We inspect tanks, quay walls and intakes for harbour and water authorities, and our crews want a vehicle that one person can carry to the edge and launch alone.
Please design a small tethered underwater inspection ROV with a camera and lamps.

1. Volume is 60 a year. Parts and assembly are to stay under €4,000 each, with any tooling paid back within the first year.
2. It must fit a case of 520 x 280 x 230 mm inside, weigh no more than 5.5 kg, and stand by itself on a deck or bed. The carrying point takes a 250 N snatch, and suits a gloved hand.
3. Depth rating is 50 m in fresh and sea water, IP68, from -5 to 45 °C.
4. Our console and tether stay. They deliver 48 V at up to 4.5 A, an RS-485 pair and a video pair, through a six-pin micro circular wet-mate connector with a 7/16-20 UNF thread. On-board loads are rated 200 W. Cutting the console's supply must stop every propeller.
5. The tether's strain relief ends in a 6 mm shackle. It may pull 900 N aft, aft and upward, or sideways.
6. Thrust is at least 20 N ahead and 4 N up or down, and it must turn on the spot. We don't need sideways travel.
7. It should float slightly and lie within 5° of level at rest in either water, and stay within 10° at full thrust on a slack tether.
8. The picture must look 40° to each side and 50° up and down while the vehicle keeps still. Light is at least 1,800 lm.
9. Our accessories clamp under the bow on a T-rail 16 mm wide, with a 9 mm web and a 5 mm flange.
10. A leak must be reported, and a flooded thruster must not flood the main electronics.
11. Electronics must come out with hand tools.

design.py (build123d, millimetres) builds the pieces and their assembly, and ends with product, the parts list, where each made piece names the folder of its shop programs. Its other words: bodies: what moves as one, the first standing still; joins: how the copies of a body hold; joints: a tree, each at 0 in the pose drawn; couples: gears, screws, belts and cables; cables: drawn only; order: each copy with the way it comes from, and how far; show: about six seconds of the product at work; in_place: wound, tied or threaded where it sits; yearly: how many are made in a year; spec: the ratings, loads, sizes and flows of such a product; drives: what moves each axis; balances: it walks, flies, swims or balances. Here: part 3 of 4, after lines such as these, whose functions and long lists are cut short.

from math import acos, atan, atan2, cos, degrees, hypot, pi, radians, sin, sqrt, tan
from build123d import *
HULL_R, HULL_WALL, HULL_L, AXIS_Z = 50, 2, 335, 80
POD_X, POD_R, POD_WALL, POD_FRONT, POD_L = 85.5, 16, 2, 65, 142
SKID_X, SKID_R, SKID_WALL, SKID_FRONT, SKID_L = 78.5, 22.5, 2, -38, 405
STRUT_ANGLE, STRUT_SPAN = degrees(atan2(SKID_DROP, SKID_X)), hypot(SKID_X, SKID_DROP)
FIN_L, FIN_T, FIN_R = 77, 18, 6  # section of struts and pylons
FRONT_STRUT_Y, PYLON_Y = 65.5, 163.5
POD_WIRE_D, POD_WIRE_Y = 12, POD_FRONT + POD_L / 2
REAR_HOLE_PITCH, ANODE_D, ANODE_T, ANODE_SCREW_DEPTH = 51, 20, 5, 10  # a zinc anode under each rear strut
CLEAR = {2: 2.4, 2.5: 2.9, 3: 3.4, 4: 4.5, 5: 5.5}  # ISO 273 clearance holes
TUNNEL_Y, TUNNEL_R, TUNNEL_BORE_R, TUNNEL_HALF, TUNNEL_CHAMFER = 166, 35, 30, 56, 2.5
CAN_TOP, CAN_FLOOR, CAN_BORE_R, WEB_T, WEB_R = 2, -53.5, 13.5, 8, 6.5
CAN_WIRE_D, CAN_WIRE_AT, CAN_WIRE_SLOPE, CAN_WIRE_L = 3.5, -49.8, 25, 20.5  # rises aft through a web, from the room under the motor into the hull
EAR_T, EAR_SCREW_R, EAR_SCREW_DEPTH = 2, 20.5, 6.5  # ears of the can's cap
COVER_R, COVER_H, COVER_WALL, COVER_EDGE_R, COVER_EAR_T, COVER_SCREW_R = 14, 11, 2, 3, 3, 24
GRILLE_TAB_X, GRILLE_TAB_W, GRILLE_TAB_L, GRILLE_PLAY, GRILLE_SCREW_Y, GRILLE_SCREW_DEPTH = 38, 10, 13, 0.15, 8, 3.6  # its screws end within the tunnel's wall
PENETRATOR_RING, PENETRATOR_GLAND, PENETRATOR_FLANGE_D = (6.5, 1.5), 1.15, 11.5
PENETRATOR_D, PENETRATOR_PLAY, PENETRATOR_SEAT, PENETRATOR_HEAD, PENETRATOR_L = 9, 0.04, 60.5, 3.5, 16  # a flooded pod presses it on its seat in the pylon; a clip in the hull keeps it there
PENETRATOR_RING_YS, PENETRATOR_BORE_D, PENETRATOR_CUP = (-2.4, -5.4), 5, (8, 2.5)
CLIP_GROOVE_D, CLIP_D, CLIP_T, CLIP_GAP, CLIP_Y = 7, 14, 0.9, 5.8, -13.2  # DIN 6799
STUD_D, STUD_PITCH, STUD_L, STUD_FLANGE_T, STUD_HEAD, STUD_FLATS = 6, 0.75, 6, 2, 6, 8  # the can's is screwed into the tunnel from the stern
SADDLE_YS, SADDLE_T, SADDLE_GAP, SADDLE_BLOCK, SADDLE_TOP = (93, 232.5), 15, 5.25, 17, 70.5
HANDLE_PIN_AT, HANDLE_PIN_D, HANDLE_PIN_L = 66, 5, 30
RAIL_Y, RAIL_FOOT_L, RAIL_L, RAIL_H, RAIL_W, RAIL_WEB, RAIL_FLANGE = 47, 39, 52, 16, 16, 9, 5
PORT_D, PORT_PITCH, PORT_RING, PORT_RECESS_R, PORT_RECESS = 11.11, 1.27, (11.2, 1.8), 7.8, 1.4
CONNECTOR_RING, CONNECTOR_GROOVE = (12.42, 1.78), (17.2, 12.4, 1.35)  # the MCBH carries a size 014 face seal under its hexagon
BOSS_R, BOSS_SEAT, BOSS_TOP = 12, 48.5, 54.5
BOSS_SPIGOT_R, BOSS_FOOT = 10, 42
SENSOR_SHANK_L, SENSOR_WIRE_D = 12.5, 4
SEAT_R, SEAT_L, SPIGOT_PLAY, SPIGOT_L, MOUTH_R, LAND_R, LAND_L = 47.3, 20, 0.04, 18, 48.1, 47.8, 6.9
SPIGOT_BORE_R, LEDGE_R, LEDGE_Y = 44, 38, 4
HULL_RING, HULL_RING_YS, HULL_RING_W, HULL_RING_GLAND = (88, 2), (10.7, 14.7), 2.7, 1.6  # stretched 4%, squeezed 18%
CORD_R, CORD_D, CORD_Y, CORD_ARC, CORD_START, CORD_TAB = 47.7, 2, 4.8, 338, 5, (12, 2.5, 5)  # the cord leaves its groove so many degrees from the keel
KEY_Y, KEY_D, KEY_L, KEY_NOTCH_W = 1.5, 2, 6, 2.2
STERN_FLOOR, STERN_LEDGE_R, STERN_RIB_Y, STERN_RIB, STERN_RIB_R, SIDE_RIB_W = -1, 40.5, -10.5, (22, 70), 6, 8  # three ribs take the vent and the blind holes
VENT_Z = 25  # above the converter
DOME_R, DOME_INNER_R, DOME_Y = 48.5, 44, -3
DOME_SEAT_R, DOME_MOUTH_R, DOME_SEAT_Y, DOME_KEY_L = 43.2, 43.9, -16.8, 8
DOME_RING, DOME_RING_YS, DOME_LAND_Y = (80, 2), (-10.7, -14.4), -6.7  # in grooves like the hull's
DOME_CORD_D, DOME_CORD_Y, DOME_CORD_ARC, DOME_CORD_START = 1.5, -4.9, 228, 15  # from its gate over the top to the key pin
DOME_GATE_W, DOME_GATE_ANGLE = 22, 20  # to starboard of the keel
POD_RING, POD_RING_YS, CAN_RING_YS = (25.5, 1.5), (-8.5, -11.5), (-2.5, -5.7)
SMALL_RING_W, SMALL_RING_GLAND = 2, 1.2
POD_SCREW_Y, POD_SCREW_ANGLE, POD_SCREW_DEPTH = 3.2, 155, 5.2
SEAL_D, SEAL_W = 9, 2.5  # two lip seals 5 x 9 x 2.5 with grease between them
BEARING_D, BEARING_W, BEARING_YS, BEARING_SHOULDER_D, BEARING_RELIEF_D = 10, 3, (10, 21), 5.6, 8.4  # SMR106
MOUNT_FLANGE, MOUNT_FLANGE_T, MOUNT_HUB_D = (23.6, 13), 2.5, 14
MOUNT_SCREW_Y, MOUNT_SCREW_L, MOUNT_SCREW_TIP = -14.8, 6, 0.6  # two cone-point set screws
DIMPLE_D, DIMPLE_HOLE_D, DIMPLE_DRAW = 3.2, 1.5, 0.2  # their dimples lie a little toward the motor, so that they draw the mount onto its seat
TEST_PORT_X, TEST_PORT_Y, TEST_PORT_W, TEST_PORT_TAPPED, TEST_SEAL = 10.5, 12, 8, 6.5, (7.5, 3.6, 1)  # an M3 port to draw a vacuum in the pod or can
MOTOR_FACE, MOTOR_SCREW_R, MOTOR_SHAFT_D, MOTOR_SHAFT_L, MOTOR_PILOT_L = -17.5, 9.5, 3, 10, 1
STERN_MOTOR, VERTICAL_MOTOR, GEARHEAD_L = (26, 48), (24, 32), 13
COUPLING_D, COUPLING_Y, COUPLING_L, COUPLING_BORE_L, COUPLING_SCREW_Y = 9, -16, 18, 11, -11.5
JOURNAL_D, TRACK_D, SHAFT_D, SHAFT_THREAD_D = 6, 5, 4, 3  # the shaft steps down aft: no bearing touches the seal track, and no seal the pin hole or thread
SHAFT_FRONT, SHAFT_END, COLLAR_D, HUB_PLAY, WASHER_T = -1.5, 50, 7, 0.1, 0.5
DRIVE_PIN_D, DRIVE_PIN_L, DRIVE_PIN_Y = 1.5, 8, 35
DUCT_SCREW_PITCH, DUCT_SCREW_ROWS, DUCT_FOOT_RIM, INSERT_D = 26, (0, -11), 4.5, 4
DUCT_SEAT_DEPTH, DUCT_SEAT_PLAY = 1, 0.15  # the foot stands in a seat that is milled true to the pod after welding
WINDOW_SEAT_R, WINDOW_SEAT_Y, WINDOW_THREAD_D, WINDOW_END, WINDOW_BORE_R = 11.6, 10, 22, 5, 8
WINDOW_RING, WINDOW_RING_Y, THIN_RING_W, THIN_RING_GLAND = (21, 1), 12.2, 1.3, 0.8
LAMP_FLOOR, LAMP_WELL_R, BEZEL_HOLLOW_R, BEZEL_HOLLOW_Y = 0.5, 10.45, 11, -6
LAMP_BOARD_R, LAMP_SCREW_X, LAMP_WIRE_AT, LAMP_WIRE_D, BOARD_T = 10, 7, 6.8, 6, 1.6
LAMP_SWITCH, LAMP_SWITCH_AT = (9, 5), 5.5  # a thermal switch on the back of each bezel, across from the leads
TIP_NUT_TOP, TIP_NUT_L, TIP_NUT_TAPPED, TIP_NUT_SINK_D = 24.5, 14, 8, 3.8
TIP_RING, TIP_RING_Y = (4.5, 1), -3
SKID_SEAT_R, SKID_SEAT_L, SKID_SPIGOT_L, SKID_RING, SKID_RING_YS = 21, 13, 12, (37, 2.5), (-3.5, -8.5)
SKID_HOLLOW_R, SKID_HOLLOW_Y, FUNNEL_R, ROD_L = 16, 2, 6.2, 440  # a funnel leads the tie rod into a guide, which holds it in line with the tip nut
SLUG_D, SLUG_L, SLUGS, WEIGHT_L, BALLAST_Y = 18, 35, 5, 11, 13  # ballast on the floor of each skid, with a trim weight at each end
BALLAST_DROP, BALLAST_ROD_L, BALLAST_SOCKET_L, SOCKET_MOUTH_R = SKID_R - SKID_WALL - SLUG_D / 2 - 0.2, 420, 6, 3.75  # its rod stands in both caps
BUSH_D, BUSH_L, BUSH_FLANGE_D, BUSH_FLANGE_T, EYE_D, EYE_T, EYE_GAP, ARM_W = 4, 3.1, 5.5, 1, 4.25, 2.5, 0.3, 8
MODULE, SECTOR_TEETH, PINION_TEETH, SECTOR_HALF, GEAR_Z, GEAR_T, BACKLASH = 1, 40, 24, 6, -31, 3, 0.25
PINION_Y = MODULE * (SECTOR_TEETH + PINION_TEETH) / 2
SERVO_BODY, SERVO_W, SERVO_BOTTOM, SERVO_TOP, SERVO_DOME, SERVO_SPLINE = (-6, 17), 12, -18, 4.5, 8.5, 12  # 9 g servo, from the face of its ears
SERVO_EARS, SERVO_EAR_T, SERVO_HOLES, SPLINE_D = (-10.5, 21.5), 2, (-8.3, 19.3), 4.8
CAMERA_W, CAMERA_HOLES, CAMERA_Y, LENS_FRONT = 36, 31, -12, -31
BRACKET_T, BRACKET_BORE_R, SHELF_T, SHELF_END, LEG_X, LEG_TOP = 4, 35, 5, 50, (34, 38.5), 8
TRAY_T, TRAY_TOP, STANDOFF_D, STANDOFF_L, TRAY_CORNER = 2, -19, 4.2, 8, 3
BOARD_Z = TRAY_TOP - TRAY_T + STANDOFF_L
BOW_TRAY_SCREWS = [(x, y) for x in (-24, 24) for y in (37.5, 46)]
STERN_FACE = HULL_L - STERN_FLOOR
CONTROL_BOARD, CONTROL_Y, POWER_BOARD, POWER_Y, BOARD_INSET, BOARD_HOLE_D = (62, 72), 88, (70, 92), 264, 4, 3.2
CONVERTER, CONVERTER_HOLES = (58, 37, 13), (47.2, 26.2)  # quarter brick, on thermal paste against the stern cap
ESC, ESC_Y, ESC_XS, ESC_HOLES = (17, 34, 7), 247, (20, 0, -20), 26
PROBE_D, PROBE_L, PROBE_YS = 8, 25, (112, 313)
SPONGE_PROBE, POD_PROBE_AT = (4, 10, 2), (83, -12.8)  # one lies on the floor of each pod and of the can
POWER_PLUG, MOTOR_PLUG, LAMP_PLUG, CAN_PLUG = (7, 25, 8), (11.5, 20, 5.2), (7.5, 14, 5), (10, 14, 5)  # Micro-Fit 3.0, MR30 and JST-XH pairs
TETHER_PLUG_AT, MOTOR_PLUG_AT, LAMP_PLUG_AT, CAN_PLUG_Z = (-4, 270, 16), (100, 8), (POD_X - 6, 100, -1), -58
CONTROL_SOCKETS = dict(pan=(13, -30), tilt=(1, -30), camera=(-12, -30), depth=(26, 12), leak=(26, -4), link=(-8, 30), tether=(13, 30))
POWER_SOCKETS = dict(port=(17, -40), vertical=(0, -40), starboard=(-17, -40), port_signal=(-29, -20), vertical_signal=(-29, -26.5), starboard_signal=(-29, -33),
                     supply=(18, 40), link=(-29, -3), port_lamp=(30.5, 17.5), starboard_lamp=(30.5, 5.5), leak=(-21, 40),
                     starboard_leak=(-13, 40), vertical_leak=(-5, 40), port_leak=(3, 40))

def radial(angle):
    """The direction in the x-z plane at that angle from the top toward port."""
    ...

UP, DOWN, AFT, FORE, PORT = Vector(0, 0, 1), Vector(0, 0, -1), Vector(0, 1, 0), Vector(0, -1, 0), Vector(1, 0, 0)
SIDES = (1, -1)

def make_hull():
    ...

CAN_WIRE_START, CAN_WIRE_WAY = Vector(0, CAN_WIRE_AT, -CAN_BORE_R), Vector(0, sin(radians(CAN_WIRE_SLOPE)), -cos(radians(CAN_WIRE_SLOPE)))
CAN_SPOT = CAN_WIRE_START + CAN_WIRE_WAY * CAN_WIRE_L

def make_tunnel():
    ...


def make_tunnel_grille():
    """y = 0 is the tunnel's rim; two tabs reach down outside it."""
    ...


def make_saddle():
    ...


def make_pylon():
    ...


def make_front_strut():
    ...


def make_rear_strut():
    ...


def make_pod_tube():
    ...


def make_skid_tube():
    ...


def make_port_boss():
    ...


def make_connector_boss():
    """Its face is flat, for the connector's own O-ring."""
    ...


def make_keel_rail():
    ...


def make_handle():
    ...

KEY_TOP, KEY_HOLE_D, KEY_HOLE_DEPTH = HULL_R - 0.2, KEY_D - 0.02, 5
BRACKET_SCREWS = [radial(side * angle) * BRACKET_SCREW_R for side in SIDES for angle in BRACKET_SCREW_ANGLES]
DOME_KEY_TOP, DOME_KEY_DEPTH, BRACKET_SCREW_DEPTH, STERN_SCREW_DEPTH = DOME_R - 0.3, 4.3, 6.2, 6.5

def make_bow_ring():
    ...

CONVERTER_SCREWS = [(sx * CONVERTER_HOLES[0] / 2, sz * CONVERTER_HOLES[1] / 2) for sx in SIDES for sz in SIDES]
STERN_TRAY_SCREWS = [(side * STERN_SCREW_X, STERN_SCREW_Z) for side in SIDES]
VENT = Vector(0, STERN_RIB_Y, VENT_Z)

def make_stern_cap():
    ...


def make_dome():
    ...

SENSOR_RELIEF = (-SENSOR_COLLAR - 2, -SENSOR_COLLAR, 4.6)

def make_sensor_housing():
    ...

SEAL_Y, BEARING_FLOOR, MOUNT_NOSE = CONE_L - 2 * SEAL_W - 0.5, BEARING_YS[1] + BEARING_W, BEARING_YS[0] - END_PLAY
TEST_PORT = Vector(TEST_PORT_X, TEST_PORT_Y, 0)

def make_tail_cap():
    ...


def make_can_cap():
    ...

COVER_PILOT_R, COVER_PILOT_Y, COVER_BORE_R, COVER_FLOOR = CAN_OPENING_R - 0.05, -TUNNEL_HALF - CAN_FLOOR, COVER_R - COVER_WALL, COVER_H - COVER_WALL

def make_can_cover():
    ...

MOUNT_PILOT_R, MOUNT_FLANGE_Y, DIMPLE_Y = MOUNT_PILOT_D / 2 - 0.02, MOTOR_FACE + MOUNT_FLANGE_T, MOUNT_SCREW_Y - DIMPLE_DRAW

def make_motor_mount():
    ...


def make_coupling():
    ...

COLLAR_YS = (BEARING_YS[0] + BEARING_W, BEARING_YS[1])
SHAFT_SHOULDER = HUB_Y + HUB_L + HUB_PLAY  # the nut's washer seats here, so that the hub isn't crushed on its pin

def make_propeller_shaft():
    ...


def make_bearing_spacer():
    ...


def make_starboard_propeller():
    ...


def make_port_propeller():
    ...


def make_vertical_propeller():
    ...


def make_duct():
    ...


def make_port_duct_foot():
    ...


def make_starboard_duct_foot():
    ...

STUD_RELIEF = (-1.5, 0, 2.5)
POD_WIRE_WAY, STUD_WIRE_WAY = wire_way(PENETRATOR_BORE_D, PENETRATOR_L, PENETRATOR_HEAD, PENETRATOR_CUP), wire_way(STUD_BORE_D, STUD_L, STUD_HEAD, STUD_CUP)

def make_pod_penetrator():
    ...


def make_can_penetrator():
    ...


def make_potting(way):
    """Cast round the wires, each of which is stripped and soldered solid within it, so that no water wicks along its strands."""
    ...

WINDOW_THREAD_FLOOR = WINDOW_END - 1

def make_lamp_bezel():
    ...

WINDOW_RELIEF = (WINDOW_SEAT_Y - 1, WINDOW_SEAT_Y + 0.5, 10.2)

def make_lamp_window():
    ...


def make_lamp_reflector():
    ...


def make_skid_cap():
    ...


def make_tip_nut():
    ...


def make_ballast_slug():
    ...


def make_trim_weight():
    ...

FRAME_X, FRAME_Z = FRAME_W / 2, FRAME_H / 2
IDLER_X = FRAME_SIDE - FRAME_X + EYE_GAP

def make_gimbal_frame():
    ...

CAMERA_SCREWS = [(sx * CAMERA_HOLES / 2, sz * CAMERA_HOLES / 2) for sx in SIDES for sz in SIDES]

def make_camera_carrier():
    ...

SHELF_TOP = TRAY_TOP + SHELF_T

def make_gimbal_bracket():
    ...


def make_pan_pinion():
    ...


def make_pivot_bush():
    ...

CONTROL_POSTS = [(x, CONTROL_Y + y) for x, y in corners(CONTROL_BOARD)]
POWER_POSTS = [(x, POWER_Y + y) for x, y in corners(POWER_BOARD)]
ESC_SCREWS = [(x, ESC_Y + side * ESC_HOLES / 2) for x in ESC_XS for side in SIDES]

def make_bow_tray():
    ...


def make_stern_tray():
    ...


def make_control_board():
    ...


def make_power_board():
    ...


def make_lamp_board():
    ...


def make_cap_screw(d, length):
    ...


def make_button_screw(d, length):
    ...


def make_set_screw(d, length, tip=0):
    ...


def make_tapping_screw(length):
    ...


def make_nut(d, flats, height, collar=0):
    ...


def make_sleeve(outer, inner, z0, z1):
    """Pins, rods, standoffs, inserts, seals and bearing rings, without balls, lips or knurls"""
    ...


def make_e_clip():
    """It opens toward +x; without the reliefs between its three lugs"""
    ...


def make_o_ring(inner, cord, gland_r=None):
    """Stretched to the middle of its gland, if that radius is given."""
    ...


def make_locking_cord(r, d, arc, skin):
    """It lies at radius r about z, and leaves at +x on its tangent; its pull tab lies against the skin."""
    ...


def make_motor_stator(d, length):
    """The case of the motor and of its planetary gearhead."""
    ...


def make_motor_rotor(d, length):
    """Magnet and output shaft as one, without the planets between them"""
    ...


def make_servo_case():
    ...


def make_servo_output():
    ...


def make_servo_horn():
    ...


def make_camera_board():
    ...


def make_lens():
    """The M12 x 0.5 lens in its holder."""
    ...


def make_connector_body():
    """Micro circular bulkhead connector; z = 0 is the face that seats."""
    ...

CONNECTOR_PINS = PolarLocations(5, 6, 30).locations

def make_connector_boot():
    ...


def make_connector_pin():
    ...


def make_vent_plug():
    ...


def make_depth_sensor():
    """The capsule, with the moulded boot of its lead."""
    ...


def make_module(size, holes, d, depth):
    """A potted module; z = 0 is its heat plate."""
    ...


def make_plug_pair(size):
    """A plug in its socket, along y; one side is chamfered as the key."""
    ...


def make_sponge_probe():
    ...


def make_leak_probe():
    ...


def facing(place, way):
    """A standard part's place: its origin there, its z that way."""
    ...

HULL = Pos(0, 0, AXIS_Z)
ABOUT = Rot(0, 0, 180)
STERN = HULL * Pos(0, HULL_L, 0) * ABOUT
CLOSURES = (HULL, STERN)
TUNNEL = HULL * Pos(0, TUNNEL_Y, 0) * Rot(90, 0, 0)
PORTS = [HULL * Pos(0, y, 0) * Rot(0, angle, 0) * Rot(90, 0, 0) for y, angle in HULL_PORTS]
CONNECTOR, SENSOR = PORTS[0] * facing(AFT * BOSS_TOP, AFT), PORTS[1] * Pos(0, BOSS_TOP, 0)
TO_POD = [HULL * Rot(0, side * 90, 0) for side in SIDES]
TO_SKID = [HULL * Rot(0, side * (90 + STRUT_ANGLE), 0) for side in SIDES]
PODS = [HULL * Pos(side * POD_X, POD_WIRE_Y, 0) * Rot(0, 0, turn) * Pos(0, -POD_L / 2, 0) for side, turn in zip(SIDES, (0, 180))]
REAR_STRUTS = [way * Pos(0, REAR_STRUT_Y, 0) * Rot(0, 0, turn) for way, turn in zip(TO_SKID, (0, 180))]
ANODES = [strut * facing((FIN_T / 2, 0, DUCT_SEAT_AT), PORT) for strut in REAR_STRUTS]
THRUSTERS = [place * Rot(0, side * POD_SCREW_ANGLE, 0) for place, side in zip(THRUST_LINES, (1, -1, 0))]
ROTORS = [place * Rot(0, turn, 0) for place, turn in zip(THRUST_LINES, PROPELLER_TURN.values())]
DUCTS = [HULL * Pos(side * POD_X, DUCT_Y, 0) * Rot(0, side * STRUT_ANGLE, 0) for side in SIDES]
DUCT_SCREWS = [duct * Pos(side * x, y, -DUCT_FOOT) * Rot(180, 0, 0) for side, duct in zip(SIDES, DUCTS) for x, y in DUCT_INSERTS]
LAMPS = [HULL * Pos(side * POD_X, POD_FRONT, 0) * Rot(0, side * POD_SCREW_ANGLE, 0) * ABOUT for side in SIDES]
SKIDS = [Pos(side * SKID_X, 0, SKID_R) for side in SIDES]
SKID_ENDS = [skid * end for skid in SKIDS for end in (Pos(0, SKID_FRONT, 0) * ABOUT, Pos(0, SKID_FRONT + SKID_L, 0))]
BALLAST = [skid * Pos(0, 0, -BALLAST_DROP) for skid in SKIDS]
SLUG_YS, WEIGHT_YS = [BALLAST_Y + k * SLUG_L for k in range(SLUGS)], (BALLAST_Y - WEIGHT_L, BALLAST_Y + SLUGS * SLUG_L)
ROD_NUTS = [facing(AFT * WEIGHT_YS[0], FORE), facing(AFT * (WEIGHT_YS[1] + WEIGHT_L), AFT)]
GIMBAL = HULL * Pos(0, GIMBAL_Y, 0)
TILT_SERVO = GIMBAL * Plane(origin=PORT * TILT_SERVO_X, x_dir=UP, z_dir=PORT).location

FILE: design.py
PAN_SERVO = GIMBAL * Pos(0, PINION_Y, SHELF_TOP) * Rot(180, 0, 0)
PIVOTS = [GIMBAL * Pos(0, 0, side * FRAME_Z) * Rot(side * 90, 0, 0) for side in SIDES] + [GIMBAL * Pos(IDLER_X, 0, 0) * Rot(0, 0, 90)]
TRAYS = HULL * Pos(0, 0, TRAY_TOP - TRAY_T)
POD_PENETRATORS = [way * Pos(0, POD_WIRE_Y, PENETRATOR_SEAT) * Rot(90, 0, 0) for way in TO_POD]
CAN_PENETRATOR = TUNNEL * Pos(CAN_SPOT) * Rot(CAN_WIRE_SLOPE - 90, 0, 0)
CAN_COVER = TUNNEL * Pos(0, -TUNNEL_HALF, 0) * ABOUT
GRILLE = TUNNEL * Pos(0, TUNNEL_HALF, 0)
CAN_PROBE_AT = (TUNNEL_Y - SPONGE_PROBE[1] / 2, SPONGE_PROBE[2] / 2 - TUNNEL_HALF - COVER_FLOOR)
MOUNT_SCREW_TOP = (MOUNT_FLANGE[1] - DIMPLE_D + MOUNT_SCREW_TIP) / 2 + DIMPLE_DRAW + MOUNT_SCREW_L

if __name__ == "__main__":
    saddle, pylon, front_strut, rear_strut, pod_tube, skid_tube = make_saddle(), make_pylon(), make_front_strut(), make_rear_strut(), make_pod_tube(), make_skid_tube()
    tail_cap, motor_mount, coupling, shaft, duct = make_tail_cap(), make_motor_mount(), make_coupling(), make_propeller_shaft(), make_duct()
    bezel, window, lamp_board, skid_cap, tip_nut, weight, bush = make_lamp_bezel(), make_lamp_window(), make_lamp_board(), make_skid_cap(), make_tip_nut(), make_trim_weight(), make_pivot_bush()
    stator, rotor, servo_case, servo_output = make_motor_stator(*STERN_MOTOR), make_motor_rotor(*STERN_MOTOR), make_servo_case(), make_servo_output()
    spacer, reflector, ballast, probe, pin = make_bearing_spacer(), make_lamp_reflector(), make_ballast_slug(), make_leak_probe(), make_connector_pin()
    cord, dome_cord = make_locking_cord(CORD_R, CORD_D, CORD_ARC, HULL_R), make_locking_cord(DOME_MOUTH_R, DOME_CORD_D, DOME_CORD_ARC, DOME_R)
    esc = make_module(ESC, [(0, side * ESC_HOLES / 2) for side in SIDES], 2.5, 5)
    converter = make_module(CONVERTER, CONVERTER_SCREWS, CLEAR[3], CONVERTER[2])
    hull_ring, dome_ring = (make_o_ring(*size, r - HULL_RING_GLAND / 2) for size, r in ((HULL_RING, SEAT_R), (DOME_RING, DOME_SEAT_R)))

    pod_ring, skid_ring, port_ring, window_ring, tip_ring = (make_o_ring(*size) for size in (POD_RING, SKID_RING, PORT_RING, WINDOW_RING, TIP_RING))
    inner_ring, outer_ring, lip_seal = make_sleeve(7.4, JOURNAL_D, 0, BEARING_W), make_sleeve(BEARING_D, 7.7, 0, BEARING_W), make_sleeve(SEAL_D + 0.08, TRACK_D, 0, SEAL_W)
    key_pin, drive_pin, rod = make_sleeve(KEY_D, 0, 0, KEY_L), make_sleeve(DRIVE_PIN_D, 0, 0, DRIVE_PIN_L), make_sleeve(3, 0, -ROD_L, 0)
    standoff, insert, lock_nut, rod_nut = make_sleeve(STANDOFF_D, 3, 0, STANDOFF_L), make_sleeve(INSERT_D, 3, -5, 0), make_nut(3, 5.5, 2.4, 1.6), make_nut(4, 7, 3.2, 1.8)
    m2x8, m25x6, m25x8, m3x6, m3x18, m3x22 = (make_cap_screw(*size) for size in ((2, 8), (2.5, 6), (2.5, 8), (3, 6), (3, 18), (3, 22)))
    coupling_screw, tapping_screw, pivot_screw, pod_screw, anode_screw = make_set_screw(3, 3), make_tapping_screw(6.5), make_tapping_screw(9.5), make_button_screw(3, 5), make_button_screw(4, 12)
    handle_pin, washer, anode, ballast_rod = make_sleeve(HANDLE_PIN_D, 0, 0, HANDLE_PIN_L), make_sleeve(7, 3.2, 0, WASHER_T), make_sleeve(ANODE_D, CLEAR[4], 0, ANODE_T), make_sleeve(4, 0, -BALLAST_ROD_L, 0)
    penetrator, potting, penetrator_ring, clip, sponge = make_pod_penetrator(), make_potting(POD_WIRE_WAY), make_o_ring(*PENETRATOR_RING), make_e_clip(), make_sponge_probe()
    mount_screw, m3x8, test_seal = make_set_screw(3, MOUNT_SCREW_L, MOUNT_SCREW_TIP), make_cap_screw(3, 8), make_sleeve(*TEST_SEAL[:2], 0, TEST_SEAL[2])
    lamp_sleeve = make_sleeve(LAMP_WIRE_D, 4.6, 0, LAMP_FLOOR - BEZEL_HOLLOW_Y)
    lamp_switch, grille_screw = make_sleeve(LAMP_SWITCH[0], 0, 0, LAMP_SWITCH[1]), make_button_screw(3, 6)
    motor_plug, lamp_plug = make_plug_pair(MOTOR_PLUG), make_plug_pair(LAMP_PLUG)
    on_y = lambda y: facing(AFT * y, AFT)

    assembly = Compound(children=[
        HULL * make_hull(),  # Hull-1
        TUNNEL * make_tunnel(),  # Tunnel-1
        PORTS[0] * make_connector_boss(),  # Connector boss-1
        PORTS[1] * make_port_boss(),  # Port boss-1
        *[HULL * Pos(0, y, 0) * Rot(0, 0, turn) * Rot(90, 0, 0) * saddle for y in SADDLE_YS for turn in (0, 180)],  # Saddle
        HULL * Pos(0, RAIL_Y, -HULL_R) * Plane.YZ.location * make_keel_rail(),  # Keel rail-1
        *[way * Pos(0, PYLON_Y, 0) * pylon for way in TO_POD],  # Pylon
        *[place * pod_tube for place in PODS],  # Pod tube
        *[way * Pos(0, FRONT_STRUT_Y, 0) * front_strut for way in TO_SKID],  # Front strut
        *[place * rear_strut for place in REAR_STRUTS],  # Rear strut
        *[way * Pos(0, SKID_FRONT, STRUT_SPAN) * skid_tube for way in TO_SKID],  # Skid tube
        HULL * Plane.YZ.location * make_handle(),  # Handle-1
        *[HULL * facing((-HANDLE_PIN_L / 2, y, HANDLE_PIN_AT), PORT) * handle_pin for y in SADDLE_YS],  # Handle pin
        *[place * anode for place in ANODES],  # Anode
        *[place * Pos(0, 0, ANODE_T) * anode_screw for place in ANODES],  # Anode screw, nylon patch

        *[place * tail_cap for place in THRUSTERS[:2]],  # Tail cap
        THRUSTERS[2] * make_can_cap(),  # Can cap-1
        *[THRUSTERS[2] * facing((0, EAR_T, side * EAR_SCREW_R), AFT) * m3x6 for side in SIDES],  # Can screw, thread lock
        *[place * motor_mount for place in THRUSTERS],  # Motor mount
        *[place * facing((0, MOUNT_SCREW_Y, side * MOUNT_SCREW_TOP), UP * side) * mount_screw for place in THRUSTERS for side in SIDES],  # Mount screw, thread lock
        *[place * facing(TEST_PORT, AFT) * test_seal for place in THRUSTERS],  # Test port washer
        *[place * facing(TEST_PORT + AFT * TEST_SEAL[2], AFT) * m3x6 for place in THRUSTERS],  # Test port screw, nylon patch
        CAN_COVER * make_can_cover(),  # Can cover-1
        CAN_COVER * on_y(-SMALL_RING_GLAND / 2) * pod_ring,  # Cover O-ring-1
        *[CAN_COVER * facing((0, COVER_EAR_T, side * COVER_SCREW_R), AFT) * m3x8 for side in SIDES],  # Cover screw, thread lock
        *[place * stator for place in THRUSTERS[:2]],  # Stern motor stator
        *[place * rotor for place in ROTORS[:2]],  # Stern motor rotor
        THRUSTERS[2] * make_motor_stator(*VERTICAL_MOTOR),  # Vertical motor stator-1
        ROTORS[2] * make_motor_rotor(*VERTICAL_MOTOR),  # Vertical motor rotor-1
        *[place * facing((side * MOTOR_SCREW_R, MOUNT_FLANGE_Y, 0), AFT) * m25x6 for place in THRUSTERS for side in SIDES],  # Motor screw, thread lock
        *[place * coupling for place in ROTORS],  # Coupling
        *[place * Pos(0, COUPLING_SCREW_Y, MOTOR_SHAFT_D / 2 - 0.3 + 3) * coupling_screw for place in ROTORS],  # Coupling screw, thread lock
        *[place * shaft for place in ROTORS],  # Propeller shaft
        *[place * on_y(y) * inner_ring for place in THRUSTERS for y in BEARING_YS],  # Bearing inner ring
        *[place * on_y(y) * outer_ring for place in THRUSTERS for y in BEARING_YS],  # Bearing outer ring
        *[place * Pos(0, COLLAR_YS[0], 0) * spacer for place in THRUSTERS],  # Bearing spacer
        *[place * on_y(SEAL_Y + k * SEAL_W) * lip_seal for place in THRUSTERS for k in (0, 1)],  # Lip seal
        *[place * Pos(0, DRIVE_PIN_Y, -DRIVE_PIN_L / 2) * drive_pin for place in ROTORS],  # Drive pin
        ROTORS[0] * make_port_propeller(),  # Port propeller-1
        ROTORS[1] * make_starboard_propeller(),  # Starboard propeller-1
        ROTORS[2] * make_vertical_propeller(),  # Vertical propeller-1
        *[place * on_y(SHAFT_SHOULDER) * washer for place in ROTORS],  # Propeller washer
        *[place * on_y(SHAFT_SHOULDER + WASHER_T) * lock_nut for place in ROTORS],  # Propeller nut
        GRILLE * make_tunnel_grille(),  # Tunnel grille-1
        *[GRILLE * facing((side * GRILLE_TAB_X, -GRILLE_SCREW_Y, 0), PORT * side) * grille_screw for side in SIDES],  # Grille screw, nylon patch
        *[place * on_y(y) * pod_ring for place in THRUSTERS + LAMPS for y in (CAN_RING_YS if place is THRUSTERS[2] else POD_RING_YS)],  # Pod O-ring
        *[place * Pos(0, -POD_SCREW_Y, POD_R) * pod_screw for place in THRUSTERS[:2] + LAMPS],  # Pod screw, nylon patch
        *[place * duct for place in DUCTS],  # Duct
        DUCTS[0] * make_port_duct_foot(),  # Port duct foot-1
        DUCTS[1] * make_starboard_duct_foot(),  # Starboard duct foot-1
        *[place * insert for place in DUCT_SCREWS],  # Duct insert
        *[place * Pos(0, 0, FIN_T - DUCT_SEAT_DEPTH) * m3x22 for place in DUCT_SCREWS],  # Duct screw, thread lock

        *[place * bezel for place in LAMPS],  # Lamp bezel
        *[place * Pos(0, LAMP_FLOOR, 0) * Rot(-90, 0, 0) * lamp_board for place in LAMPS],  # Lamp board
        *[place * facing((side * LAMP_SCREW_X, LAMP_FLOOR + BOARD_T, 0), AFT) * m2x8 for place in LAMPS for side in SIDES],  # Lamp screw
        *[place * window for place in LAMPS],  # Lamp window
        *[place * reflector for place in LAMPS],  # Lamp reflector
        *[place * on_y(WINDOW_RING_Y) * window_ring for place in LAMPS],  # Window O-ring

        *[place * on_y(SKID_FRONT + (SKID_L + BALLAST_ROD_L) / 2) * ballast_rod for place in BALLAST],  # Ballast rod
        *[place * on_y(y) * ballast for place in BALLAST for y in SLUG_YS],  # Ballast slug
        *[place * on_y(y) * weight for place in BALLAST for y in WEIGHT_YS],  # Trim weight
        *[place * on_y(SKID_FRONT + (SKID_L + ROD_L) / 2) * rod for place in SKIDS],  # Tie rod
        *[place * nut * rod_nut for place in BALLAST for nut in ROD_NUTS],  # Rod nut
        *[place * skid_cap for place in SKID_ENDS],  # Skid cap
        *[place * on_y(y) * skid_ring for place in SKID_ENDS for y in SKID_RING_YS],  # Skid O-ring
        *[place * Pos(0, TIP_NUT_TOP, 0) * tip_nut for place in SKID_ENDS],  # Tip nut
        *[place * on_y(TIP_NUT_TOP + TIP_RING_Y) * tip_ring for place in SKID_ENDS],  # Tip O-ring

        CONNECTOR * make_connector_body(),  # Tether connector-1
        CONNECTOR * make_connector_boot(),  # Connector boot-1
        *[CONNECTOR * place * pin for place in CONNECTOR_PINS],  # Connector pin
        CONNECTOR * Pos(0, 0, CONNECTOR_GROOVE[2] / 2) * make_o_ring(*CONNECTOR_RING),  # Connector O-ring-1
        SENSOR * make_sensor_housing(),  # Sensor housing-1
        SENSOR * make_depth_sensor(),  # Depth sensor-1
        STERN * facing(VENT, FORE) * make_vent_plug(),  # Vent plug-1
        *[place * port_ring for place in (PORTS[1] * on_y(BOSS_TOP - PORT_RECESS / 2), STERN * Pos(VENT) * on_y(PORT_RECESS / 2))],  # Port O-ring

        HULL * make_bow_ring(),  # Bow ring-1
        STERN * make_stern_cap(),  # Stern cap-1
        *[place * on_y(y) * hull_ring for place in CLOSURES for y in HULL_RING_YS],  # Hull O-ring
        *[place * Pos(0, KEY_Y, -KEY_TOP) * key_pin for place in CLOSURES],  # Key pin
        *[place * Pos(0, CORD_Y, 0) * Rot(90, 0, 0) * Rot(0, 0, -90 - CORD_START) * cord for place in CLOSURES],  # Locking cord
        HULL * make_dome(),  # Dome-1
        *[HULL * on_y(y) * dome_ring for y in DOME_RING_YS],  # Dome O-ring
        HULL * facing((DOME_KEY_TOP, DOME_CORD_Y, 0), -PORT) * make_sleeve(KEY_D, 0, 0, DOME_KEY_L),  # Dome key pin-1
        HULL * Pos(0, DOME_CORD_Y, 0) * Rot(-90, 0, 0) * Rot(0, 0, 90 + DOME_GATE_ANGLE + DOME_CORD_START) * dome_cord,  # Dome cord-1

        GIMBAL * make_gimbal_bracket(),  # Gimbal bracket-1
        *[HULL * facing(place + AFT * (LEDGE_Y + BRACKET_T), AFT) * m25x8 for place in BRACKET_SCREWS],  # Bracket screw
        GIMBAL * make_gimbal_frame(),  # Gimbal frame-1
        GIMBAL * make_camera_carrier(),  # Camera carrier-1
        *[place * bush for place in PIVOTS],  # Pivot bush
        *[place * on_y(BUSH_L + BUSH_FLANGE_T) * pivot_screw for place in PIVOTS],  # Pivot screw
        *[place * servo_case for place in (PAN_SERVO, TILT_SERVO)],  # Servo case
        *[place * servo_output for place in (PAN_SERVO, TILT_SERVO)],  # Servo output
        *[place * facing((x, 0, -SERVO_EAR_T), DOWN) * tapping_screw for place in (PAN_SERVO, TILT_SERVO) for x in SERVO_HOLES],  # Servo screw
        TILT_SERVO * make_servo_horn(),  # Servo horn-1
        GIMBAL * Pos(0, PINION_Y, 0) * Rot(0, 0, 180 / PINION_TEETH) * make_pan_pinion(),  # Pan pinion-1
        *[GIMBAL * place * m2x8 for place in (facing((0, PINION_Y, GEAR_Z), DOWN), facing(PORT * FRAME_X, PORT))],  # Spline screw
        GIMBAL * make_camera_board(),  # Camera board-1
        GIMBAL * make_lens(),  # Camera lens-1
        GIMBAL * on_y(LENS_FRONT + 0.3) * make_sleeve(9, 0, 0, 1.2),  # Lens glass-1
        *[GIMBAL * facing((x, CAMERA_Y - BOARD_T, z), FORE) * tapping_screw for x, z in CAMERA_SCREWS],  # Camera screw

        TRAYS * make_bow_tray(),  # Bow tray-1
        TRAYS * make_stern_tray(),  # Stern tray-1
        *[TRAYS * facing((x, y, 0), DOWN) * tapping_screw for x, y in BOW_TRAY_SCREWS],  # Bow tray screw
        *[STERN * facing((x, STERN_FLOOR + TRAY_T, z), AFT) * m3x6 for x, z in STERN_TRAY_SCREWS],  # Stern tray screw, thread lock
        *[TRAYS * Pos(x, y) * standoff for x, y in CONTROL_POSTS + POWER_POSTS],  # Standoff
        HULL * Pos(0, CONTROL_Y, BOARD_Z) * make_control_board(),  # Control board-1
        HULL * Pos(0, POWER_Y, BOARD_Z) * make_power_board(),  # Power board-1
        *[HULL * Pos(x, y, BOARD_Z + BOARD_T) * m3x6 for x, y in CONTROL_POSTS + POWER_POSTS],  # Board screw
        STERN * Pos(0, STERN_FLOOR, 0) * Rot(90, 0, 0) * converter,  # Converter-1
        *[STERN * facing((x, STERN_FLOOR + CONVERTER[2], z), AFT) * m3x18 for x, z in CONVERTER_SCREWS],  # Converter screw
        *[TRAYS * Pos(x, ESC_Y) * esc for x in ESC_XS],  # Speed controller
        *[TRAYS * Pos(0, y) * probe for y in PROBE_YS],  # Leak probe
        *[TRAYS * Pos(x, y, TRAY_T) * m25x6 for x, y in ESC_SCREWS + [(0, y) for y in PROBE_YS]],  # Module screw

        *[place * penetrator for place in POD_PENETRATORS],  # Pod penetrator
        *[place * potting for place in POD_PENETRATORS],  # Pod potting
        *[way * Pos(0, POD_WIRE_Y, PENETRATOR_SEAT + CLIP_Y - CLIP_T) * Rot(0, 0, 90) * clip for way in TO_POD],  # Penetrator clip
        CAN_PENETRATOR * make_can_penetrator(),  # Can penetrator-1
        CAN_PENETRATOR * make_potting(STUD_WIRE_WAY),  # Can potting-1
        *[place * on_y(y) * penetrator_ring for place in POD_PENETRATORS for y in PENETRATOR_RING_YS],  # Penetrator O-ring
        CAN_PENETRATOR * on_y(-PENETRATOR_GLAND / 2) * penetrator_ring,  # Penetrator O-ring-5
        *[HULL * Pos(place) * sponge for place in [(side * POD_X, *POD_PROBE_AT) for side in SIDES] + [(0, *CAN_PROBE_AT)]],  # Thruster leak probe
        HULL * Pos(CAN_PLUG[1] / 2, TUNNEL_Y, CAN_PLUG_Z) * Rot(0, 0, 90) * make_plug_pair(CAN_PLUG),  # Vertical motor plug-1
        *[place * facing((0, BEZEL_HOLLOW_Y, -LAMP_WIRE_AT), AFT) * lamp_sleeve for place in LAMPS],  # Lamp sleeve
        *[place * facing((0, BEZEL_HOLLOW_Y, LAMP_SWITCH_AT), FORE) * lamp_switch for place in LAMPS],  # Lamp thermal switch
        HULL * Pos(TETHER_PLUG_AT) * make_plug_pair(POWER_PLUG),  # Power plug-1
        *[HULL * Pos(side * POD_X, *MOTOR_PLUG_AT) * motor_plug for side in SIDES],  # Motor plug
        *[HULL * Pos(side * LAMP_PLUG_AT[0], *LAMP_PLUG_AT[1:]) * lamp_plug for side in SIDES],  # Lamp plug
    ])

ALUMINIUM, YELLOW, GREY = "aluminium 6061-T6", "#c9c322 paint", "#8e9094 plastic"
THRUSTER_BODIES = ("port propeller", "starboard propeller", "vertical propeller")
PROPELLERS = ("Port propeller-1", "Starboard propeller-1", "Vertical propeller-1")
THRUSTER_CAPS, DUCT_FEET = ("Tail cap-1", "Tail cap-2", "Can cap-1"), ("Port duct foot-1", "Starboard duct foot-1")
MOTORS = [("Stern motor stator-1", "Stern motor rotor-1"), ("Stern motor stator-2", "Stern motor rotor-2"), ("Vertical motor stator-1", "Vertical motor rotor-1")]
STERN_MOTOR_NAME = "brushless gear motor 26 x 48, 12 V 50 W, 1500 rpm/V, with 4.4:1 planetary gearbox, 0.11 N m, sensorless"
VERTICAL_MOTOR_NAME = "brushless gear motor 24 x 32, 12 V 30 W, 1500 rpm/V, with 4.4:1 planetary gearbox, 0.06 N m, sensorless, wires at the back"
BEARING_NAME = "stainless ball bearing SMR106ZZ, 6 x 10 x 3"
SERVO_NAME = "9 g micro servo 5 V with 250:1 gearbox, potentiometer and horn, 0.18 N m"
CAMERA_NAME = "board camera 36 x 36, 5 V 1 W, balanced video out, with M12 lens"
CONNECTOR_NAME = "wet-mate bulkhead connector MCBH6M, 6 pins, 7/16-20 UNF, 300 V 5 A"


def copies(name, *numbers):
    return [f"{name}-{n}" for n in numbers]


def pair(name, k):
    """The two copies that belong to unit k."""
    return copies(name, 2 * k + 1, 2 * k + 2)


def four(name, k):
    return pair(name, 2 * k) + pair(name, 2 * k + 1)


def made(name, material, finish, **more):
    return {name: {"folder": name.lower().replace(" ", "_"), "material": material, "finish": finish, **more}}


def thread(male, d, pitch, start, end):
    return {"male": male, "d": d, "pitch": pitch, "from": list(start), "to": list(end)}


def on_axis(male, d, pitch, y0, y1):
    return thread(male, d, pitch, (0, y0, 0), (0, y1, 0))


def o_ring(size):
    return {"bought": f"ORING {size[0]}x{size[1]}", "material": "rubber NBR", "finish": "black rubber"}


def stainless(name):
    return {"bought": name, "material": "stainless steel 316", "finish": "stainless steel"}


def put(names, way=None, travel=20):
    step = {"put": [names] if isinstance(names, str) else names}
    return {**step, "from": list(way), "travel": travel} if way else step


def group(name, steps, way, travel):
    return [{"group": name, "steps": steps}, put("@" + name, way, travel)]


def way_of(place, local=AFT):
    return (place * Pos(local)).position - place.position


def thruster_steps(k):
    aft, n = way_of(THRUSTERS[k]), k + 1
    rings = [[f"Bearing inner ring-{2 * k + j}", f"Bearing outer ring-{2 * k + j}"] for j in (1, 2)]
    shaft_steps = [put(f"Propeller shaft-{n}"), put(rings[0], -aft), put(f"Bearing spacer-{n}", aft, 40), put(rings[1], aft, 32)]
    motor_steps = [put(list(MOTORS[k])), put(f"Coupling-{n}", aft), put(f"Coupling screw, thread lock-{n}", way_of(ROTORS[k], UP), 8),
                   put(f"Motor mount-{n}", aft, 30), put(pair("Motor screw, thread lock", k), aft, 35)]
    steps = [put(THRUSTER_CAPS[k]), *group(f"shaft {n}", shaft_steps, -aft, 70), *[put(seal, aft, 28) for seal in pair("Lip seal", k)],
             *[put(ring, -aft) for ring in pair("Pod O-ring", k)], *group(f"motor {n}", motor_steps, -aft, 35),
             *[put(screw, way_of(THRUSTERS[k], UP * side), 12) for screw, side in zip(pair("Mount screw, thread lock", k), SIDES)],
             put(f"Drive pin-{n}", way_of(ROTORS[k], UP), 12)]
    plugs = [put(f"Motor plug-{n}", AFT, 110)] if k < 2 else []  # mated outside the pod, and pushed in ahead of the motor
    fixing = put(f"Pod screw, nylon patch-{n}", way_of(THRUSTERS[k], UP), 10) if k < 2 else put(pair("Can screw, thread lock", 0), aft, 60)
    return [*plugs, *group(f"thruster {n}", steps, aft, 125), fixing]


def propeller_steps(k):
    """Once the pod or can has held a vacuum."""
    aft, n = way_of(THRUSTERS[k]), k + 1
    return [put(f"Test port washer-{n}", aft, 45), put(f"Test port screw, nylon patch-{n}", aft, 50), put(PROPELLERS[k], aft), put(f"Propeller washer-{n}", aft, 10), put(f"Propeller nut-{n}", aft, 10)]


def potted(kind, n):
    return [put(f"{kind} penetrator-{n}"), {"put": [f"{kind} potting-{n}"], "in_place": "poured"}]


def penetrator_steps(k):
    """It is potted on the bench, goes in at the lamp's end of the pod, and is drawn into the pylon by its leads."""
    out, n = way_of(POD_PENETRATORS[k]), k + 1
    return [{"group": f"penetrator {n}", "steps": [*potted("Pod", n), *[put(ring, -out) for ring in pair("Penetrator O-ring", k)]]},
            {"put": [f"@penetrator {n}"], "path": [list(out * 30), list(FORE * 90)]}, put(f"Penetrator clip-{n}", FORE, 15), put(f"Thruster leak probe-{n}", FORE, 35)]


def lamp_steps(k):
    n = k + 1
    steps = [put(f"Lamp bezel-{n}"), put(f"Lamp sleeve-{n}", AFT), put(f"Lamp thermal switch-{n}", AFT), put(f"Lamp board-{n}", FORE), put(pair("Lamp screw", k), FORE), *[put(ring, AFT) for ring in pair("Pod O-ring", 3 + k)],
             *group(f"window {n}", [put(f"Lamp window-{n}"), put(f"Lamp reflector-{n}", AFT, 15), put(f"Window O-ring-{n}", AFT, 10)], FORE, 15)]
    return [put(f"Lamp plug-{n}", FORE, 55), *group(f"lamp {n}", steps, FORE, 25), put(f"Pod screw, nylon patch-{n + 2}", way_of(LAMPS[k], UP), 10)]


def skid_steps(k):
    n, (front_weight, rear_weight), (front_nut, rear_nut) = k + 1, pair("Trim weight", k), pair("Rod nut", k)
    stack = [rear_weight, *copies("Ballast slug", *range(n * SLUGS, k * SLUGS, -1)), front_weight, front_nut]
    ballast = [put(f"Ballast rod-{n}"), put(rear_nut, AFT, BALLAST_ROD_L), *[put(each, FORE, BALLAST_ROD_L) for each in stack]]
    cap = lambda j, out: group(f"skid cap {j + 1}", [put(f"Skid cap-{j + 1}"), *[put(ring, -out) for ring in pair("Skid O-ring", j)]], out, 35)
    nut = lambda j, out: [put(f"Tip nut-{j + 1}"), put(f"Tip O-ring-{j + 1}", out, 8)]
    tie_rod = [*nut(2 * k + 1, AFT), put(f"Tie rod-{n}", FORE, 10)]  # the rear nut is locked on the rod, which then stands out of the tube's bow end to take the front cap
    return [*cap(2 * k + 1, AFT), *group(f"ballast {n}", ballast, FORE, BALLAST_ROD_L), *group(f"tie rod {n}", tie_rod, AFT, ROD_L + 30),
            *cap(2 * k, FORE), *group(f"tip nut {n}", nut(2 * k, FORE), FORE, 30)]


def duct_steps(k):
    n, under = k + 1, way_of(DUCTS[k], DOWN)
    return [{"group": f"duct {n}", "steps": [put(f"Duct-{n}"), put(DUCT_FEET[k], under), put(four("Duct insert", k), under, 10)]},
            {"put": [f"@duct {n}"], "path": [list(under * -(DUCT_SEAT_DEPTH + 0.2)), list(AFT * 130)]},
            put(four("Duct screw, thread lock", k), under, 30), put(f"Anode-{n}", under, 10), put(f"Anode screw, nylon patch-{n}", under, 15)]


BOSSES = ("Connector boss-1", "Port boss-1")
WELDS = ([(name, "Hull-1") for name in ["Tunnel-1", "Keel rail-1", *BOSSES, *copies("Saddle", 1, 2, 3, 4), *pair("Pylon", 0), *pair("Front strut", 0), *pair("Rear strut", 0)]]
         + [(f"{tube}-{n}", f"{bar}-{n}") for n in (1, 2) for tube, bar in (("Pod tube", "Pylon"), ("Skid tube", "Front strut"), ("Skid tube", "Rear strut"))])  # TIG in a jig, 5356 filler, legs of 2.5; the beads aren't drawn
WELD_STEPS = [put("Hull-1"), put("Tunnel-1", UP, 115), *[put(boss, way_of(place)) for boss, place in zip(BOSSES, PORTS)], put(copies("Saddle", 1, 2, 3, 4), UP), put("Keel rail-1", DOWN),
              *[put(f"{name}-{k + 1}", way_of(ways[k], UP), 30) for name, ways in (("Front strut", TO_SKID), ("Rear strut", TO_SKID), ("Skid tube", TO_SKID), ("Pylon", TO_POD), ("Pod tube", TO_POD)) for k in (0, 1)]]
STERN_STEPS = [put("Stern cap-1"), *[put(ring, FORE) for ring in pair("Hull O-ring", 1)], put("Key pin-2", DOWN, 10), put("Converter-1", FORE), put(four("Converter screw", 0), FORE, 25),
               *group("stern tray", [put("Stern tray-1"), put(four("Standoff", 1), DOWN)], FORE, 30), put(pair("Stern tray screw, thread lock", 0), FORE, 10),
               put([*copies("Speed controller", 1, 2, 3), "Leak probe-2"], DOWN), put(copies("Module screw", 1, 2, 3, 4, 5, 6, 8), UP), put("Power board-1", UP), put(four("Board screw", 1), UP, 10)]
CAMERA = ["Camera board-1", "Camera lens-1", "Lens glass-1"]

CARRIER_STEPS = [put("Camera carrier-1"), put(["Servo case-2", "Servo output-2", "Servo horn-1"], AFT), put(pair("Servo screw", 1), -PORT, 10), put(CAMERA, FORE), put(copies("Camera screw", 1, 2, 3, 4), FORE, 10)]
FRAME_STEPS = [put("Gimbal frame-1"), *group("camera", CARRIER_STEPS, FORE, 25), put("Spline screw-2", PORT, 12), put("Pivot bush-3", -PORT, 10), put("Pivot screw-3", -PORT, 15)]
BOW_TRAY_STEPS = [put("Bow tray-1"), put(copies("Standoff", 1, 2, 3, 4), DOWN), put("Leak probe-1", DOWN), put("Module screw-7", UP), put("Control board-1", UP), put(copies("Board screw", 1, 2, 3, 4), UP, 10)]
GIMBAL_STEPS = [put("Gimbal bracket-1"), put(["Servo case-1", "Servo output-1"], UP), put(pair("Servo screw", 0), UP, 10), *group("frame", FRAME_STEPS, FORE, 45),
                *[put(f"{name}-{n}", way, 15) for n, way in ((1, UP), (2, DOWN)) for name in ("Pivot bush", "Pivot screw")], put("Pan pinion-1", DOWN, 15), put("Spline screw-1", DOWN, 12)]
BOW_STEPS = [put("Bow ring-1"), *[put(ring, AFT) for ring in pair("Hull O-ring", 0)], *[put(ring, FORE, 10) for ring in pair("Dome O-ring", 0)], put("Key pin-1", DOWN, 10), *group("gimbal", GIMBAL_STEPS, AFT, 70),
             put(copies("Bracket screw", 1, 2, 3, 4), AFT, 15), *group("bow tray", BOW_TRAY_STEPS, DOWN, 20), put(copies("Bow tray screw", 1, 2, 3, 4), DOWN, 10),
             put("Dome key pin-1", PORT, 10), put("Dome-1", FORE, 50), {"put": ["Dome cord-1"], "in_place": "threaded"}]


def cable(d, finish, *points):
    """Points are (x, y, height from the hull axis, direction), on the hull unless a body comes first."""
    on = [p if isinstance(p[0], str) else ("hull", *p) for p in points]
    return {"d": d, "finish": finish + " rubber", "through": [[body, [x, y, AXIS_Z + z], list(way)] for body, x, y, z, way in on]}


def cores(d, colours, *points):
    """Single wires that run side by side."""
    wires = []
    for k, colour in enumerate(colours):
        aside = lambda way: way.cross(Vector(0.3, 0.5, 0.8)).normalized() * d * (k - (len(colours) - 1) / 2)
        wires.append(cable(d, colour, *[(*p[:-4], *(Vector(p[-4:-1]) + aside(p[-1])), p[-1]) for p in points]))
    return wires


def plug(sockets, board_y, name, height):
    """Where a lead comes down into its plug on a board."""
    return (sockets[name][0], board_y + sockets[name][1], BOARD_Z + BOARD_T + height, DOWN)


def control(name, height=6):
    return plug(CONTROL_SOCKETS, CONTROL_Y, name, height)


def power(name, height=6):
    return plug(POWER_SOCKETS, POWER_Y, name, height)


def leaving(point):
    return (*point[:3], -point[3])


ESC_FRONT, ESC_Z = ESC_Y - ESC[1] / 2, TRAY_TOP - TRAY_T - ESC[2] / 2
XT30, JST_XH, JST_ZH = 10, 7, 4.5  # heights of these sockets
CONVERTER_FRONT, CONVERTER_LEADS, CONNECTOR_FOOT = STERN_FACE - CONVERTER[2], (14, 9), BOSS_TOP - 12.5


SUPPLY, TETHER_SUPPLY, SIGNAL, SERVO_LEAD = ("red", "black"), ("orange", "black"), ("white", "black"), ("orange", "red", "brown")


def side_cables(side, name):
    inward, pod = PORT * -side, lambda out, y, z, way: (side * (POD_X + out), y, z, way)
    through = lambda aft, z: [(side * x, POD_WIRE_Y + aft, z, inward) for x in (POD_X - POD_R, PENETRATOR_SEAT - PENETRATOR_L)]
    motor_back, lamp_back = POD_FRONT + POD_L + MOTOR_FACE - STERN_MOTOR[1], POD_FRONT - LAMP_FLOOR
    (plug_y, plug_z), (lamp_x, lamp_y, lamp_z), hole = MOTOR_PLUG_AT, LAMP_PLUG_AT, radial(POD_SCREW_ANGLE) * -LAMP_WIRE_AT
    bezel_back, across = POD_FRONT - BEZEL_HOLLOW_Y, radial(side * POD_SCREW_ANGLE)
    bend, rim, switch = (radial(POD_SCREW_ANGLE) * r for r in (3.5 - LAMP_WIRE_AT, LAMP_SWITCH_AT - LAMP_SWITCH[0] / 2, LAMP_SWITCH_AT))
    return [cable(3, "blue", pod(0, motor_back, plug_z, FORE), pod(0, plug_y + MOTOR_PLUG[1], plug_z, FORE)),
            cable(3, "blue", pod(0, plug_y, plug_z, FORE), pod(0, 92, plug_z, FORE), pod(0, 83, -1, DOWN), pod(0, 92, -10, AFT), pod(2, 116, -8, AFT),
                  *through(0, -0.9), (side * 35, 146, -6, AFT), (side * 42, 200, -8, AFT), (side * 43, 266, -6, AFT),
                  (side * 40, 277, 4, UP), (side * 37, 266, 14, FORE), (side * 32, 216, 12, FORE), (side * 28, 203, -6, DOWN), (side * 25, 222, ESC_Z, AFT), (side * 25, ESC_FRONT, ESC_Z, AFT)),
            *cores(1.2, SUPPLY, pod(hole.X, lamp_back, hole.Z, AFT), pod(hole.X, lamp_back + 10, hole.Z, AFT), (side * lamp_x, lamp_y, lamp_z, AFT))[:1],
            # the black lead runs by way of the thermal switch
            *cores(1.2, SUPPLY, pod(hole.X, lamp_back, hole.Z, AFT), pod(hole.X, bezel_back, hole.Z, AFT), pod(bend.X, bezel_back + 3.5, bend.Z, across), pod(rim.X, bezel_back + 3.5, rim.Z, across))[1:],
            *cores(1.2, SUPPLY, pod(switch.X - LAMP_SWITCH[0] / 2, bezel_back + 3, switch.Z, inward), pod(-6, bezel_back + 7, switch.Z, AFT), (side * lamp_x, lamp_y, lamp_z, AFT))[1:],
            *cores(1.2, SUPPLY, (side * lamp_x, lamp_y + LAMP_PLUG[1], lamp_z, AFT), pod(1, 122, -2, -inward), pod(7, 114, -5, FORE), pod(7, 98, -5, FORE), pod(8, 93, -1, UP), pod(8, 98, 3, AFT), pod(6, 126, 2, AFT),
                   *through(0.9, 1.3), (side * 37, 146, 2, AFT), (side * 39, 190, 2 + 4 * side, AFT), (side * 24, 290, 28, AFT),
                   (10 + side * 14, 312, 24, Vector(0.5 - side / 2, 0, -1)), (24 + side * 4, 298, 14 - side * 3, FORE), power(name + "_lamp", JST_XH)),
            *cores(0.8, SIGNAL, pod(0, POD_PROBE_AT[0] + SPONGE_PROBE[1], POD_PROBE_AT[1], AFT), pod(-6, 122, -7, AFT), *through(-1.2, 1.2), (side * 39, 146, -1, AFT),
                   (side * 44, 190, 3, AFT), (side * 33, 284, 22, AFT), (side * 28, 290, 19, inward), (side * 23, 284, 17, FORE), (side * 23, 242, 19, FORE), (side * 18, 237, 19, inward),
                   (side * 13, 242, 19, AFT), (side * 13, 296, 16, AFT), power(name + "_leak"))]


def can_cables():
    can = lambda x, aft, z, way: (x, TUNNEL_Y + aft, z, way)
    through = lambda up: [(*(Vector(spot(CAN_PENETRATOR, Vector(0, y, up))) - HULL.position), way_of(CAN_PENETRATOR)) for y in (-CAN_WIRE_L, STUD_HEAD)]
    phases, end = ("blue", "blue", "blue"), CAN_PLUG[1] / 2
    return [*cores(1, phases, can(0, -6, CAN_TOP + MOTOR_FACE - VERTICAL_MOTOR[1], DOWN), can(-5, -3, -52.5, Vector(-1, 0.6, 0)), can(-end - 3.3, 0, CAN_PLUG_Z + 3.5, DOWN), can(-end, 0, CAN_PLUG_Z, PORT)),
            *cores(1, phases, can(end, 0, CAN_PLUG_Z, PORT), can(end + 3.3, 0, CAN_PLUG_Z + 3.5, UP), can(5, 2, -52.5, Vector(-1, 0.6, 0)), *through(0.3), (-9, 240, -42, AFT), (-9, 266, -42, AFT),
                   (0, 276, -42, PORT), (9, 266, -42, FORE), (9, 222, -42, FORE), (7, 213, -34, UP), (5, 222, ESC_Z - 1, AFT), (5, ESC_FRONT, ESC_Z - 1, AFT)),
            *cores(0.8, SIGNAL, (0, CAN_PROBE_AT[0] + SPONGE_PROBE[1], CAN_PROBE_AT[1], AFT), can(0, 9, -58, UP), *through(-0.9), (-14, 230, -38, AFT), (-14, 284, -38, AFT),
                   (-18, 288, -37, -PORT), (-22, 284, -36, FORE), (-22, 248, -35, FORE), (-26, 244, -33, -PORT), (-30, 248, -32, AFT), (-30, 286, -30, AFT), (-39, 298, -19, UP), (-30, 299, 6, PORT), power("vertical_leak"))]


def esc_cables(x, name):
    return [*cores(2, SUPPLY, (x - 4.5, ESC_FRONT, ESC_Z, FORE), (x - 4.5, 218, ESC_Z, FORE), (x - 3, 207, -12, UP), (x - 1, 207, 2, UP), power(name, XT30)),
            *cores(1, SIGNAL, (x, ESC_FRONT, ESC_Z, FORE), (x, 218, ESC_Z, FORE), (x + 2, 210, -12, UP), (x + 6, 220, 12, AFT), power(name + "_signal"))]


def spot(place, local):
    return list((place * Pos(local)).position)


product = {
    "name": "Small tethered underwater inspection ROV",
    "yearly": 60,
    "balances": True,
    "pieces": {
        **made("Hull", ALUMINIUM, YELLOW, inside="dark grey paint"),
        **made("Tunnel", ALUMINIUM, YELLOW, threads=[thread(False, STUD_D, STUD_PITCH, CAN_SPOT - CAN_WIRE_WAY * PENETRATOR_GLAND, CAN_SPOT - CAN_WIRE_WAY * (STUD_L + 1.2))]),
        **made("Port boss", ALUMINIUM, "#77787e paint", threads=[on_axis(False, PORT_D, PORT_PITCH, BOSS_TOP - PORT_RECESS, BOSS_FOOT)]),
        **made("Connector boss", ALUMINIUM, "#77787e paint", threads=[on_axis(False, PORT_D, PORT_PITCH, BOSS_TOP, BOSS_FOOT)]),
        **made("Saddle", ALUMINIUM, YELLOW),
        **made("Keel rail", ALUMINIUM, "#8a8a8e paint"),
        **made("Pylon", ALUMINIUM, YELLOW),
        **made("Pod tube", ALUMINIUM, YELLOW),
        **made("Front strut", ALUMINIUM, YELLOW),
        **made("Rear strut", ALUMINIUM, YELLOW),
        **made("Skid tube", ALUMINIUM, YELLOW),
        **made("Handle", "PP", "#3c3c3e plastic"),  # lighter than water, as it is the highest piece
        **made("Tail cap", ALUMINIUM, "#1c1c1e anodised"),
        **made("Can cap", ALUMINIUM, "#1c1c1e anodised"),
        **made("Can cover", ALUMINIUM, "#1c1c1e anodised"),
        **made("Tunnel grille", "resin", "#2c2c2e plastic"),
        **made("Pod penetrator", ALUMINIUM, "#85868a anodised"),
        **made("Can penetrator", ALUMINIUM, "#85868a anodised", threads=[on_axis(True, STUD_D, STUD_PITCH, -STUD_L, STUD_RELIEF[0])]),
        **made("Motor mount", ALUMINIUM, "aluminium"),
        **made("Coupling", "brass C360", "brass"),
        **made("Propeller shaft", "stainless steel 316", "stainless steel"),
        **made("Bearing spacer", ALUMINIUM, "aluminium"),
        **made("Port propeller", "resin", "#2c2c2e plastic"),  # all resin pieces are of a tough grade
        **made("Starboard propeller", "resin", "#2c2c2e plastic"),
        **made("Vertical propeller", "resin", "#2c2c2e plastic"),
        **made("Duct", "ABS", YELLOW),
        **made("Port duct foot", "ABS", YELLOW),
        **made("Starboard duct foot", "ABS", YELLOW),
        **made("Lamp bezel", ALUMINIUM, "polished aluminium", threads=[on_axis(False, WINDOW_THREAD_D, 1, WINDOW_SEAT_Y, WINDOW_THREAD_FLOOR)]),  # polished and clear-anodised
        **made("Lamp window", "acrylic", "clear", threads=[on_axis(True, WINDOW_THREAD_D, 1, WINDOW_END, WINDOW_RELIEF[0])]),
        **made("Lamp reflector", ALUMINIUM, "polished aluminium"),
        **made("Lamp board", "FR4", "white plastic"),
        **made("Skid cap", "acetal (POM)", "#1e1e20 plastic"),
        **made("Tip nut", "phosphor bronze", "bronze", threads=[on_axis(False, 3, 0.5, -TIP_NUT_L, TIP_NUT_TAPPED - TIP_NUT_L)]),
        **made("Ballast slug", "mild steel S235", "zinc steel"),
        **made("Trim weight", "mild steel S235", "zinc steel"),
        **made("Sensor housing", ALUMINIUM, "polished aluminium", threads=[on_axis(True, PORT_D, PORT_PITCH, -SENSOR_SHANK_L, SENSOR_RELIEF[0])]),  # polished and clear-anodised
        **made("Bow ring", ALUMINIUM, "#85868a anodised"),
        **made("Stern cap", ALUMINIUM, "#85868a anodised", threads=[thread(False, PORT_D, PORT_PITCH, VENT + AFT * PORT_RECESS, (0, STERN_FLOOR, VENT_Z))]),
        **made("Dome", "acrylic", "clear"),
        **made("Gimbal bracket", "resin", "#48484a plastic"),
        **made("Gimbal frame", "resin", GREY),
        **made("Camera carrier", "resin", GREY),
        **made("Pan pinion", "resin", GREY),
        **made("Pivot bush", "phosphor bronze", "bronze"),
        **made("Bow tray", "aluminium 5052-H32", "aluminium"),
        **made("Stern tray", "aluminium 5052-H32", "aluminium"),
        **made("Control board", "FR4", "green plastic"),
        **made("Power board", "FR4", "green plastic"),
        **{f"{kind} motor stator": {"bought": name, "finish": "black anodised aluminium", "material": "steel", "grams": grams,
                                    "threads": [thread(False, 2.5, 0.45, (side * MOTOR_SCREW_R, MOTOR_FACE, 0), (side * MOTOR_SCREW_R, MOTOR_FACE - 4.5, 0)) for side in SIDES]}
           for kind, name, grams in (("Stern", STERN_MOTOR_NAME, 80), ("Vertical", VERTICAL_MOTOR_NAME, 48))},
        "Stern motor rotor": {"bought": STERN_MOTOR_NAME, "finish": "steel", "material": "steel", "grams": 30},
        "Vertical motor rotor": {"bought": VERTICAL_MOTOR_NAME, "finish": "steel", "material": "steel", "grams": 16},
        "Bearing inner ring": {"bought": BEARING_NAME, "finish": "stainless steel", "material": "stainless steel 420", "grams": 0.25},
        "Bearing outer ring": {"bought": BEARING_NAME, "finish": "stainless steel", "material": "stainless steel 420", "grams": 0.5},
        "Lip seal": {"bought": "spring-energised PTFE rotary shaft lip seal 5 x 9 x 2.5, for 10 bar", "finish": "black plastic", "material": "PTFE", "grams": 0.2},
        "Servo case": {"bought": SERVO_NAME, "finish": "#22357f plastic", "material": "PC", "grams": 8},
        "Servo output": {"bought": SERVO_NAME, "finish": "brass", "material": "brass", "grams": 0.7, "threads": [thread(False, 2, 0.4, (0, 0, SERVO_SPLINE), (0, 0, SERVO_SPLINE - 5.5))]},
